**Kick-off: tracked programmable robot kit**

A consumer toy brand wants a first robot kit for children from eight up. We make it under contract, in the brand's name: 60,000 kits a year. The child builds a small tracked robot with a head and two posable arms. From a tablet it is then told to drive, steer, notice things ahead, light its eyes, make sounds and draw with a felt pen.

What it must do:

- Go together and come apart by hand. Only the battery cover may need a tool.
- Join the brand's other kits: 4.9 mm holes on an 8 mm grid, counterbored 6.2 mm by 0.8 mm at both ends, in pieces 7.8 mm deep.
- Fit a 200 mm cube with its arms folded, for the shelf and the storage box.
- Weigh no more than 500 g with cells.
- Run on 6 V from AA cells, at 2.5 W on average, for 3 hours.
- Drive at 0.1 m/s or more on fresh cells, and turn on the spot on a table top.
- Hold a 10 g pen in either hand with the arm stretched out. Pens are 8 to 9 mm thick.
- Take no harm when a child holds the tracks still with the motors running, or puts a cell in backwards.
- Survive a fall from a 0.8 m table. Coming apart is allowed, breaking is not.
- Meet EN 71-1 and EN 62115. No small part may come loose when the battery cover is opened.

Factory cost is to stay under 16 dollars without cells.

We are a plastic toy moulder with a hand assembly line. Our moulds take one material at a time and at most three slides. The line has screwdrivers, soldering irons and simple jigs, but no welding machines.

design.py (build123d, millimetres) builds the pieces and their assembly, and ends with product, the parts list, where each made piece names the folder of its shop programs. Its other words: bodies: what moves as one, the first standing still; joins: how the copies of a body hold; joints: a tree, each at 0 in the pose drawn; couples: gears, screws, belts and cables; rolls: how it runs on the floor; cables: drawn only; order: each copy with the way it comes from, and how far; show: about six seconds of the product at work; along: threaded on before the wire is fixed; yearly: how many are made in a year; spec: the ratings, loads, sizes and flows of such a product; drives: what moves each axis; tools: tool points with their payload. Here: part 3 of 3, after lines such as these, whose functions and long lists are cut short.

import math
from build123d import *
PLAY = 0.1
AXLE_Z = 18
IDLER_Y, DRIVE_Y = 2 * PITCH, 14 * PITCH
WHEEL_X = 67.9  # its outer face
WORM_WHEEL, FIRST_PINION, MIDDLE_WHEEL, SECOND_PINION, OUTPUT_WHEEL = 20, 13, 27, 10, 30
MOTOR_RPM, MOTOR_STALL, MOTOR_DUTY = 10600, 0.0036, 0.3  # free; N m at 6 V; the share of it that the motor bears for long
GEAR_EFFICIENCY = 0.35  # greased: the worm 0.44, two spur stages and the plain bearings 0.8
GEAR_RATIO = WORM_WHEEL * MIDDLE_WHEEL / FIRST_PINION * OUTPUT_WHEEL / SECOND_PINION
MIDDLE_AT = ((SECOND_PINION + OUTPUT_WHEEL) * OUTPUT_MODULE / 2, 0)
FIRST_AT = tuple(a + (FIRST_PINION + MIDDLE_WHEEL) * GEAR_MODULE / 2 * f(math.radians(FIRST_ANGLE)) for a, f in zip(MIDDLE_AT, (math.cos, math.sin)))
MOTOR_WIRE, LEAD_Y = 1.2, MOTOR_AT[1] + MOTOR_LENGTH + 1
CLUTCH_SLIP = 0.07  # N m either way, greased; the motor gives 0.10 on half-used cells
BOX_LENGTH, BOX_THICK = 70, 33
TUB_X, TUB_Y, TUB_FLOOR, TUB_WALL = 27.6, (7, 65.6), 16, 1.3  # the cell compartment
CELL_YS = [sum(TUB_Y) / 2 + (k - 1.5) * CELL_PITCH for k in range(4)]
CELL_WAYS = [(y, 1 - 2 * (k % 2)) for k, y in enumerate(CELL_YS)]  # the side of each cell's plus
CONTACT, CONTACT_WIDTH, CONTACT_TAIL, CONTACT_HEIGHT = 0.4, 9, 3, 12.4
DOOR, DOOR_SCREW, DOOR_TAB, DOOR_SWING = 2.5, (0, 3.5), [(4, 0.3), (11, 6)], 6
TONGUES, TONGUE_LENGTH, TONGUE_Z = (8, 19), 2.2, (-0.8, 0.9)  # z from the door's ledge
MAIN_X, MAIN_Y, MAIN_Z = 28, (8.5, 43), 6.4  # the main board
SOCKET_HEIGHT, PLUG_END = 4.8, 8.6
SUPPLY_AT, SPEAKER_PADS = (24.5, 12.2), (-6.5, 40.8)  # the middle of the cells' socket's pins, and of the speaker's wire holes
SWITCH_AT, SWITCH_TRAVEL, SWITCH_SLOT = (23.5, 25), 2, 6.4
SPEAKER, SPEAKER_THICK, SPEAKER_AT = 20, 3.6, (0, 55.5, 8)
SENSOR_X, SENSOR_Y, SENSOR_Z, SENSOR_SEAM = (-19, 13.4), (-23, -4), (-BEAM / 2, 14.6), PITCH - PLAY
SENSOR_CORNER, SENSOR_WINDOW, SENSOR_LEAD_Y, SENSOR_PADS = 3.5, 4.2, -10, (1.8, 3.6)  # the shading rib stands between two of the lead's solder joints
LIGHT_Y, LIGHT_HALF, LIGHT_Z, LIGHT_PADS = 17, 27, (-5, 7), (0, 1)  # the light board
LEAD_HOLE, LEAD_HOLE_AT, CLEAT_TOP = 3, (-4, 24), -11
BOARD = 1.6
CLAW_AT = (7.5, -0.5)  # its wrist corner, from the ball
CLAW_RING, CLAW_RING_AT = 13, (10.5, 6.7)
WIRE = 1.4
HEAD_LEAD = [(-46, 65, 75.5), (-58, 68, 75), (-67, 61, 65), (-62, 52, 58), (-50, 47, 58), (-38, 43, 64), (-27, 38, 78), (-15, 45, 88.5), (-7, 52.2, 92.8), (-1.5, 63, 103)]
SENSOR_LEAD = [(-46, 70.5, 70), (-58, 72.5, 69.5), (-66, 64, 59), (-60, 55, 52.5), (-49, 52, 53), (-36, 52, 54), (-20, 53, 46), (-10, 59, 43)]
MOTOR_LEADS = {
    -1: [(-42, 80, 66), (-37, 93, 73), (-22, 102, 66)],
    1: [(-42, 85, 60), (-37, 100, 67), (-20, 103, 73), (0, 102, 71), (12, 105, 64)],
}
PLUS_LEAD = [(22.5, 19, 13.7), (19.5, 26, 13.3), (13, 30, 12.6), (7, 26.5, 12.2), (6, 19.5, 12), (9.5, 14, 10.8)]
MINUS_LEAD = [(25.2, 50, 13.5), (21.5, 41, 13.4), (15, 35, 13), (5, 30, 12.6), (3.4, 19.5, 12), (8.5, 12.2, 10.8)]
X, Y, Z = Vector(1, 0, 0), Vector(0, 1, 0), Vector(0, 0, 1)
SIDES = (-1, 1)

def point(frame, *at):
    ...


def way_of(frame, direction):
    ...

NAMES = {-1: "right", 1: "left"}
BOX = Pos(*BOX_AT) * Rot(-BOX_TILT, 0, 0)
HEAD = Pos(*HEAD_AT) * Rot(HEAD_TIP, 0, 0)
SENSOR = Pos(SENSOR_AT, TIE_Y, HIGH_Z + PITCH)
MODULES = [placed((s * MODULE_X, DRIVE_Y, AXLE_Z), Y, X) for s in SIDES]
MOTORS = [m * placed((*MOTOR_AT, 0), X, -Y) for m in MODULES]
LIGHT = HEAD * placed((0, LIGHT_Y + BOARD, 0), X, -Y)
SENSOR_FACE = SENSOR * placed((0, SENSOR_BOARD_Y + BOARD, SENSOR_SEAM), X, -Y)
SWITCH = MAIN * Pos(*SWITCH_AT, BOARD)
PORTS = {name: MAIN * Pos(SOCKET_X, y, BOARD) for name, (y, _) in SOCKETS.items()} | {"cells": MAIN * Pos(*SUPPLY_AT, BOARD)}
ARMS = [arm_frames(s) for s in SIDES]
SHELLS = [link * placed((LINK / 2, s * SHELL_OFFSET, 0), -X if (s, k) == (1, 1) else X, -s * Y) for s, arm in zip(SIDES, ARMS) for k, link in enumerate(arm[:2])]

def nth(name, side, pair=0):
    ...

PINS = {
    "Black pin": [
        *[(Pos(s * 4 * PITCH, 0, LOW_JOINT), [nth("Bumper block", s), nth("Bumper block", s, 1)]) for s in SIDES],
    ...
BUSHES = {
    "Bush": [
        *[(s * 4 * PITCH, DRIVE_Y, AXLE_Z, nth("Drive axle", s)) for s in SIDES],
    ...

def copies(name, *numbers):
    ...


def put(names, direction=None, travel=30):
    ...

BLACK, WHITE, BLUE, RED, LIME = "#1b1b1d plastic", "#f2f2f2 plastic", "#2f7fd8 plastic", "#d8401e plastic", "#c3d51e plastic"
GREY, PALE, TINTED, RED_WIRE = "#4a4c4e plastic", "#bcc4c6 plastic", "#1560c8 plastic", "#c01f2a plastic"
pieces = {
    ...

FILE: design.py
    **dict.fromkeys(("Motor socket", "Supply socket"), {"bought": "socket JST S2B-PH-K, 2 poles 2 A", "finish": WHITE, "material": "PA6", "grams": 0.2}),
    "Signal socket": {"bought": "socket JST S3B-PH-K, 3 poles 2 A", "finish": WHITE, "material": "PA6", "grams": 0.3},
    **dict.fromkeys(("Motor plug", "Supply plug"), {"bought": "plug JST PHR-2, keyed, 2 poles 2 A", "finish": WHITE, "material": "PA6", "grams": 0.2}),
    "Signal plug": {"bought": "plug JST PHR-3, keyed, 3 poles 2 A", "finish": WHITE, "material": "PA6", "grams": 0.3},
    "Eye LED": {"bought": "yellow LED 5 mm, 2 V 0.04 W", "finish": "clear", "material": "acrylic", "grams": 0.3},
    "Infrared emitter": {"bought": "infrared LED 3 mm, 940 nm, half angle 11 deg, 1.3 V 0.06 W", "finish": "clear", "material": "acrylic", "grams": 0.1},
    "Infrared receiver": {"bought": "infrared phototransistor 3 mm SFH309FA, with daylight filter, half angle 12 deg", "finish": BLACK, "material": "acrylic", "grams": 0.1},
}

# Each ball's tilt, lean and turn from the folded pose until pieces meet, and what is moved out of its way first.
# With its neighbours clear, a ball also turns endlessly about its own stem
LEFT_ARM_UP = {"left shoulder.turn": -90, "left elbow.turn": 60}
BALL_RANGES = {
    "right shoulder": ((-22, 26), (-16, 28), (-104, 16), LEFT_ARM_UP | {"right shoulder.turn": -10}),
    "right elbow": ((-180, 180), (-26, 14), (-68, 28), LEFT_ARM_UP | {"right shoulder.turn": -50, "right shoulder.tilt": -20}),
    "right wrist": ((-20, 18), (-180, 180), (-118, 56), LEFT_ARM_UP | {"right shoulder.turn": -50}),
    "left shoulder": ((-20, 18), (-36, 54), (-136, 2), {"left elbow.turn": 36, "right shoulder.lean": -12}),
    "left elbow": ((-58, 20), (-32, 12), (-20, 96), {"left shoulder.turn": -40, "left shoulder.tilt": 16}),
    "left wrist": ((-28, 26), (-28, 30), (-88, 92), {"left shoulder.turn": -40, "left elbow.turn": 50}),
}

TRACK_STALL = MOTOR_STALL * GEAR_RATIO * GEAR_EFFICIENCY
SPRUNG_CONTACTS = [*copies("Bridge contact", 1, 2, 3), "End contact-2"]

bodies, joints, couples, drives, joins = {"frame": [], "switch": ["Switch lever-1"]}, [], [], [], []
joins += [[f"{name}-{k}", piece, "snap"] for name, pins in PINS.items() for k, (_, held) in enumerate(pins, 1) for piece in held]
# Every "press" on a cross axle or a plug is a push fit that a hand undoes
joins += [[f"{name}-{k}", at[3], "press"] for name, bushes in BUSHES.items() for k, at in enumerate(bushes, 1)]

for s, module, motor_at, (upper, fore, hand) in zip(SIDES, MODULES, MOTORS, ARMS):
    side, one, two = NAMES[s], lambda name: nth(name, s), lambda name: nth(name, s, 1)
    shells = [(f"Arm shell-{k}", f"Shell axle-{k}") for k in (2 + s, 3 + s)]
    bodies |= {
        # the clutch gear turns with its hub until the track is held, and then slips on it
        f"{side} sprocket": [one("Drive axle"), one("Output hub"), one("Clutch gear"), two("Wheel"), two("Guide disc"), one("Bush"), two("Half bush")],
        f"{side} idler": [one("Idler axle"), one("Wheel"), one("Guide disc"), one("Half bush")],
        f"{side} middle gears": [one("Middle gear cluster")],
        f"{side} first gears": [one("First gear cluster")],
        f"{side} rotor": [one("Motor rotor"), one("Worm")],
        f"{side} upper arm": [one("Upper arm"), one("Shoulder clip"), *shells[0]],
        f"{side} forearm": [one("Forearm"), *shells[1]],
        f"{side} claw": [one("Claw")],
    }
    hinges = [
        ("track", "sprocket", (s * WHEEL_X, DRIVE_Y, AXLE_Z), X),
        ("idler", "idler", (s * WHEEL_X, IDLER_Y, AXLE_Z), X),
        ("middle gears", "middle gears", point(module, *MIDDLE_AT), X),
        ("first gears", "first gears", point(module, *FIRST_AT), X),
        ("rotor", "rotor", motor_at.position, -Z),
    ]
    joints += [{"name": f"{side} {name}", "type": "hinge", "on": "frame", "moves": f"{side} {body}", "at": at, "axis": axis} for name, body, at, axis in hinges]
    balls = [
        ("shoulder", "frame", "upper arm", upper, X, [one("Upper arm"), "Box back-1"]),
        ("elbow", f"{side} upper arm", "forearm", fore, way_of(fore, Z), [one("Forearm"), one("Upper arm")]),
        ("wrist", f"{side} forearm", "claw", hand, way_of(fore, Z), [one("Forearm"), one("Claw")]),
    ]
    for name, on, body, frame, axis, pair in balls:
        tilt, lean, turn, after = BALL_RANGES[f"{side} {name}"]
        reach = {"range": {"tilt": tilt, "lean": lean, "turn": turn}, "after": after}
        joints.append({"name": f"{side} {name}", "type": "ball", "on": on, "moves": f"{side} {body}", "at": frame.position, "axis": axis, "holds_by": pair, **reach})
    couples += [
        {"follows": f"{side} idler", "drive": f"{side} track", "between": [one("Wheel"), two("Wheel")], "belt": one("Track")},
        {"follows": f"{side} middle gears", "drive": f"{side} track", "ratio": -OUTPUT_WHEEL / SECOND_PINION, "between": [one("Middle gear cluster"), one("Clutch gear")]},
        {"follows": f"{side} first gears", "drive": f"{side} middle gears", "ratio": -MIDDLE_WHEEL / FIRST_PINION, "between": [one("First gear cluster"), one("Middle gear cluster")]},
        {"follows": f"{side} rotor", "drive": f"{side} first gears", "ratio": WORM_WHEEL, "between": [one("Worm"), one("First gear cluster")]},
    ]
    drives.append({"joint": f"{side} track", "by": [one("Motor"), one("Motor rotor")], "rated": round(MOTOR_DUTY * TRACK_STALL, 3), "peak": CLUTCH_SLIP, "speed": round(MOTOR_RPM * 6 / GEAR_RATIO), "brake": False})  # its peak is what the clutch passes, its speed running free
    joins += [[pair(name), one(axle), "press"] for pair, axle in ((one, "Idler axle"), (two, "Drive axle")) for name in ("Wheel", "Guide disc")]
    joins += [[one("Output hub"), one("Drive axle"), "press"], [one("Worm"), one("Motor rotor"), "press"]]
    joins += [[*pair, "snap"] for *_, pair in balls]
    joins += [[one("Shoulder clip"), one("Upper arm"), "snap"]]
    joins += [[pair("Gear pin"), one("Motor case"), "press"] for pair in (one, two)]
    joins += [[axle, held, "press"] for (cover_name, axle), link in zip(shells, ("Upper arm", "Forearm")) for held in (cover_name, one(link))]
    joins += [[one("Eye LED"), "Light board-1", "solder"], [f"{side.capitalize()} eye lens-1", "Head shell-1", "glue"]]

joints.append({"name": "power switch", "type": "slide", "on": "frame", "moves": "switch", "at": SWITCH.position, "axis": way_of(BOX, Y), "range": [0, SWITCH_TRAVEL], "holds_by": ["Power switch-1", "Switch lever-1"]})
sockets, plugs = ([*copies(f"Motor {name}", 1, 2), *copies(f"Signal {name}", 1, 2)] for name in ("socket", "plug"))
joins += [[name, "Main board-1", "solder"] for name in (*sockets, "Supply socket-1", "Power switch-1")]
joins += [[*pair, "press"] for pair in (*zip(plugs, sockets), ("Supply plug-1", "Supply socket-1"), ("Door insert-1", "Box back-1"))]
joins += [[name, "Sensor board-1", "solder"] for name in ("Infrared emitter-1", "Infrared receiver-1")]
joins += [[name, "Box back-1", "snap"] for name in ("End contact-1", *SPRUNG_CONTACTS)]
joins += [[f"Cell spring-{k}", name, "solder"] for k, name in enumerate(SPRUNG_CONTACTS, 1)]
joins += [["Speaker-1", "Box front-1", "glue"], ["Crown-1", "Head shell-1", "glue"]]


def module_steps(s):
    one, screws = lambda name: nth(name, s), copies("Screw", *range(1, 4) if s < 0 else range(4, 7))
    rotor_group = {"group": f"{NAMES[s]} motor", "steps": [put([one("Motor"), one("Motor rotor")]), put([one("Worm")], -Z, 10)]}
    inside = ([one("Gear pin"), nth("Gear pin", s, 1)], [one("Clutch gear")], [one("Output hub")], [one("First gear cluster")], [f"@{NAMES[s]} motor"], [one("Middle gear cluster")], [one("Motor cover")], screws)
    return [rotor_group, {"group": f"{NAMES[s]} module", "steps": [put([one("Motor case")]), *[put(names, X) for names in inside]]}]


def track_steps(s):
    """The running gear is built on the outer rail, one piece after the other onto its axles; the belt is stretched over the wheels before the discs go on."""
    pair, out = lambda name: [nth(name, s), nth(name, s, 1)], s * X
    gear_steps = [
        put([nth("Rail", s, 1)]),
        put([nth("Red pin", s, 1)], Z, 12),
        put([nth("Track tie", s)], Z, 12),
        put([nth("Idler axle", s), nth("Drive axle", s)], out, 65),
        put(pair("Half bush"), out, 12),
        put(pair("Wheel"), -out, 55),
        put([nth("Track", s)], -out, 55),
        put(pair("Guide disc"), -out, 40),
    ]
    return [{"group": f"{NAMES[s]} running gear", "steps": gear_steps}, put([nth("Bush", s)], -Z, 20), put([f"@{NAMES[s]} running gear"], out, 40)]


def arm_steps(s, frames):
    steps = []
    for k, name in enumerate(("Upper arm", "Forearm")):
        number = 2 + s + k
        out = way_of(SHELLS[number - 1], -Z)
        clip = [put([nth("Shoulder clip", s)], out, 12)] if k == 0 else []
        steps += [
            {"group": f"{NAMES[s]} {name.lower()}", "steps": [put([nth(name, s)]), *clip, put([f"Shell axle-{number}"], out, 12), put([f"Arm shell-{number}"], out, 16)]},
            put([f"@{NAMES[s]} {name.lower()}"], way_of(frames[k], X), 10),
        ]
    return steps + [{"put": [nth("Claw", s)], "path": [way_of(frames[1], X) * 9, Vector(0, -50, 8)]}]


box_up, chest_out, head_down, head_back = way_of(BOX, Z), way_of(BOX, -Y), way_of(HEAD, -Z), way_of(HEAD, Y)
door_hinge = point(BOX, 0, TUB_Y[1], BOX_THICK - DOOR + TONGUE_Z[1])
order = [
    *module_steps(-1),
    *module_steps(1),
    {"group": "main board", "steps": [put(["Main board-1"]), put([*sockets, "Supply socket-1"], box_up, 8), put(["Power switch-1", "Switch lever-1"], box_up, 8)]},
    *[{"group": f"contact {k}", "steps": [put([name]), put([f"Cell spring-{k}"], s * X, 8)]} for k, (name, (_, s)) in enumerate(zip(SPRUNG_CONTACTS, CELL_WAYS), 1)],
    {"group": "cell compartment", "steps": [put(["Box back-1"]), put(["Door insert-1"], -box_up, 15), put(["End contact-1", *[f"@contact {k}" for k in (1, 2, 3, 4)]], box_up, 22)]},
    {"group": "torso", "steps": [
        put(["Box front-1"]),
        put(["Speaker-1"], box_up, 20),
        put(["@main board"], box_up, 22),
        put(copies("Screw", 7, 8, 9), box_up, 22),
        {"put": ["Supply plug-1"], "path": [-X * 6.5, box_up * 15]},  # while the back shell lies beside, on its leads
        put(["@cell compartment"], box_up, 15),
        put(copies("Screw", 10, 11, 12), box_up, 25),
        *[step for s in SIDES for step in (put([nth("Black pin", s, 4), nth("Black pin", s, 5)], s * X, 12), put([nth("Torso bracket", s)], s * X, 12))],
    ]},
    {"group": "lights", "steps": [put(["Light board-1"]), put(copies("Eye LED", 1, 2), -head_back, 8)]},
    {"group": "head", "steps": [
        put(["Head shell-1"]),
        {"put": ["Right eye lens-1", "Left eye lens-1"], "path": [head_back * 4.5, head_down * 30]},
        put(["Crown-1"], -head_down, 8),
        put(["@lights"], head_down, 25),
        put(["Jaw-1"], head_down, 25),
        put(copies("Screw", 13, 14), head_down, 20),
        put(["Long black pin-5"], -X, 20),
        put(["Chest beam-1"], -X, 12),
        put(["Chest beam-2"], X, 12),
    ]},
    {"group": "sensor eyes", "steps": [put(["Sensor board-1"]), put(["Infrared emitter-1", "Infrared receiver-1"], -Y, 8)]},
    {"group": "sensor", "steps": [put(["Sensor base-1"]), put(["@sensor eyes"], Z, 12), put(["Sensor lid-1"], Z, 12), put(copies("Screw", 15, 16), Z, 12)]},
    {"group": "bumper", "steps": [
        put(["Pen guide-1"]),
        put(copies("Red pin", 1, 2), -Z, 12),
        put(copies("Bumper block", 3, 4), -Z, 12),
        put([*copies("Black pin", 1, 2), *copies("Blue pin", 1, 2)], -Z, 12),
        put(copies("Bumper block", 1, 2), -Z, 12),
        put(copies("Long black pin", 1, 2), Z, 12),
    ]},
    put(["@right module"]),
    put(["Back axle-1", "Long back axle-1"], X, 70),
    put(copies("Bush", 3, 5), X, 60),
    put(["@left module"], X, 55),
    put(["Upright-1"], -X, 35),
    put(["Black pin-13"], X, 12),
    put(["Back beam-1"], X, 12),
    put(["Back axle-2"], -X, 95),
    put(["Bush-4"], X, 75),
    put(["Back beam-2"], X, 35),
    put(["Black pin-14"], X, 12),
    put(["Upright-2"], X, 30),
    put(copies("Red pin", 5, 6), Y, 12),
    put(["Back tie-1"], Y, 12),
    *[step for s in SIDES for step in (
        put([nth("Link beam", s), nth("Half bush", s, 3)], s * X),
        put([nth("Half bush", s, 2), "Bush-6" if s < 0 else "Bush-7"], s * X),
        put([nth("Long black pin", s, 1)], s * X, 12),
        put([nth("Rail", s)], s * X, 20),
    )],
    put(["Bush-8"], -X, 12),
    {"group": "front cross member", "steps": [put(["Cross beam-1"]), put(copies("Long white pin", 1, 2), Z, 12)]},
    {"group": "middle cross member", "steps": [put(["Cross beam-2"]), put([*copies("Long red pin", 1, 2), *copies("Black pin", 3, 4)], Z, 12), put(["Tie beam-1"], Z, 20)]},
    {"group": "rear cross member", "steps": [put(["Cross beam-3"]), put([*copies("Long black pin", 6, 7), *copies("Black pin", 5, 6)], Z, 12), put(["Tie beam-2"], Z, 20)]},
    put(["@front cross member", "@rear cross member"], -Z, 22),
    put([*copies("White pin", 1, 2), *copies("Black pin", 7, 8)], Z, 12),
    put(copies("Blue beam", 1, 2), Z, 12),
    put(["@bumper"], -Z, 30),
    *track_steps(-1),
    *track_steps(1),
    put(["@middle cross member"], -Z, 30),
    put(copies("Long black pin", 8, 9), Z, 12),
    put(["Sensor spacer-1"], Z, 20),
    put(["@sensor"], Z, 12),
    put(["@torso"], Z, 40),
    put(copies("Long blue pin", 1, 2), chest_out, 12),
    put(["Chest spacer-1"], chest_out, 20),
    put(["Black pin-15"], chest_out, 12),
    put(["Breast beam-1"], chest_out, 12),
    put(["@head"], chest_out, 14),
    *arm_steps(1, ARMS[1]),
    *arm_steps(-1, ARMS[0]),
    *[{"put": [name], "path": [box_up * (BOX_THICK - TUB_FLOOR), X * 70]} for name in copies("Cell", 4, 3, 2, 1)],
    {"put": ["Battery door-1"], "turn": {"at": door_hinge, "axis": X, "angle": -DOOR_SWING}, "path": [way_of(BOX * Rot(-DOOR_SWING, 0, 0), -Y) * (TONGUE_LENGTH + 0.5), box_up * 6, X * 70]},
    put(["Door screw-1"], box_up, 12),
    put(plugs, -X, 15),
]


def wire(colour, way, first, last, d=WIRE):
    """A core through these points of the frame; it leaves along first and arrives along last."""
    ways = [first, *[(b - a).normalized() + (c - b).normalized() for a, b, c in zip(way, way[1:], way[2:])], last]
    return {"d": d, "finish": colour, "through": [["frame", at, along.normalized()] for at, along in zip(way, ways)]}


def abreast(way, core, across):
    """The points of one of several cores that lie side by side along a way."""
    way, points = [Vector(at) for at in way], []
    for before, at, after in zip([way[0], *way], way, [*way[1:], way[-1]]):
        along = (after - before).normalized()
        across = (across - along * across.dot(along)).normalized()
        points.append(at + across * core * (WIRE + 0.05))
    return points


def plug_pole(port, core):
    return point(PORTS[port], -PLUG_END, 2 * core, 2.4)


# Rails: 6 V from four AA cells, 1.2 A with both motors at their limit, through a 2 A plug, a 1.5 A resettable fuse, a guard against reversed
# cells and a 4 A transistor whose gate the power switch works; 3.3 V, 250 mA, from the main board's regulator.
# The power switch is the stop: it cuts both.
# Each track motor (0.3 A at its rated torque, 0.4 A when its clutch slips): one bridge of the DRV8833 (0.5 A lasting, 2 A peak),
# which a sense resistor limits to 0.5 A, a 2 A plug, two cores of 0.25 mm2.
# Eyes: two outputs of the Bluetooth module, 7 mA each, and a common return, three cores.
# Infrared sensor: pulses of 3.3 V, 40 mA, from a high-side switch, and an analogue input that is read with the emitter on and off,
# so that room light drops out; three cores. Its return is the middle core, like the head's: the two plugs do no harm if swapped.
# Speaker: a low-side switch on 6 V, two cores.
board_top, box_down = MAIN_Z + BOARD, -box_up
tail_x, tail_z = TUB_X - CONTACT, TUB_FLOOR - 2.3
cables = [
    wire(colour, [*[point(BOX, *at) for at in ((tail_x, y, tail_z), *way)], plug_pole("cells", core)], way_of(BOX, first), X, MOTOR_WIRE)
    for colour, y, first, way, core in ((RED_WIRE, CELL_YS[0], Vector(-0.6, 1, 0), PLUS_LEAD, 0.5), (BLACK, CELL_YS[3], Vector(-0.4, -1, 0), MINUS_LEAD, -0.5))
]
for side, colour in zip(SIDES, (RED_WIRE, BLACK)):
    x, y = SPEAKER_PADS[0] + side * 1.8, SPEAKER_PADS[1]
    way = [(x + 2, y + 10, SPEAKER_AT[2] + 2.4), (x + 0.7, y + 4.6, 12.6), (x, y, board_top)]
    cables.append(wire(colour, [point(BOX, *at) for at in way], way_of(BOX, Vector(-0.2, -1, 1)), box_down, 1))
for s, module, motor_at in zip(SIDES, MODULES, MOTORS):
    for pole, colour in zip(SIDES, (RED_WIRE, BLACK)):
        inside = [point(module, x, LEAD_Y, pole * z) for x, z in ((2, 0.65), (6, 0.65), (9.4, 0.95), (13.6, 3.8), (18.2, 5.8), (23.2, 4.4))]
        way = [plug_pole(f"{NAMES[s]} motor", pole / 2), *abreast(MOTOR_LEADS[s], pole / 2, Y), *inside]
        cables.append(wire(colour, way, -X, way_of(module, Vector(1, 0, -pole * 0.8)), MOTOR_WIRE))
for core, colour in zip((-1, 0, 1), (RED_WIRE, BLACK, RED_WIRE)):
    pad_x, beside = 3.6 * core, core * (WIRE + 0.05)
    cleat = [point(HEAD, beside, LEAD_HOLE_AT[1], CLEAT_TOP + z) for z in (-10, -4, 2)]
    way = [*abreast(HEAD_LEAD, core, Y), *cleat, point(LIGHT, pad_x, LIGHT_PADS[1], 0)]
    cables.append(wire(colour, [plug_pole("head", core), *way], -X, way_of(HEAD, Vector(0, -1, 0.6))))
    level = SENSOR_SEAM + (WIRE - PLAY) / 2
    notch = [point(SENSOR, x, SENSOR_LEAD_Y + beside, level + z) for x, z in ((SENSOR_X[0] - 3, 0), (SENSOR_X[0] + 3, 0), (pad_x - 5.5, 1.4))]
    way = [*abreast(SENSOR_LEAD, -core, Y), *notch, point(SENSOR_FACE, SENSOR_PADS[0] + pad_x, SENSOR_PADS[1], 0)]
    cables.append(wire(colour, [plug_pole("sensor", -core), *way], -X, Vector(0.5, -1, 0.3)))  # pin 1 to pad 1

LEFT_OPENS = {"left shoulder.turn": -50, "left elbow.turn": 50, "left wrist.turn": 30}
BOTH_WAVE = {"left shoulder.turn": -85, "left elbow.turn": 70, "left wrist.turn": -20, "right shoulder.turn": -65, "right elbow.turn": -45, "right wrist.turn": -40}

product = {
    "name": "Tracked programmable robot kit (toy)",
    "yearly": 60000,
    "pieces": pieces,
    "bodies": bodies,
    "joins": joins,
    "joints": joints,
    "couples": couples,
    "drives": drives,
    "rolls": {"along": [0, -1, 0], "wheels": [[f"{NAMES[s]} {joint}", nth("Guide disc", s, k)] for k, joint in enumerate(("idler", "track")) for s in SIDES]},
    "cables": cables,
    "order": order,
    "tools": [{"on": nth("Claw", s), "at": point(hand * Pos(*CLAW_AT), *CLAW_RING_AT), "payload_kg": 0.01} for s, (_, _, hand) in zip(SIDES, ARMS)],  # a felt pen
    "spec": {"grams": 500, "volts": 6, "watts": 2.5, "run_hours": 3},
    "show": [
        {"move": {"power switch": SWITCH_TRAVEL}, "seconds": 0.3},
        {"light": True, "seconds": 0.3},
        {"move": {"roll": 150}, "seconds": 1.3},
        {"move": LEFT_OPENS, "seconds": 0.7},
        {"move": BOTH_WAVE, "seconds": 0.9},
        {"move": dict.fromkeys(BOTH_WAVE, 0) | LEFT_OPENS, "seconds": 0.8},
        {"move": dict.fromkeys(LEFT_OPENS, 0), "seconds": 0.6},
        {"move": {"roll": 0}, "seconds": 1.3},
    ],
}
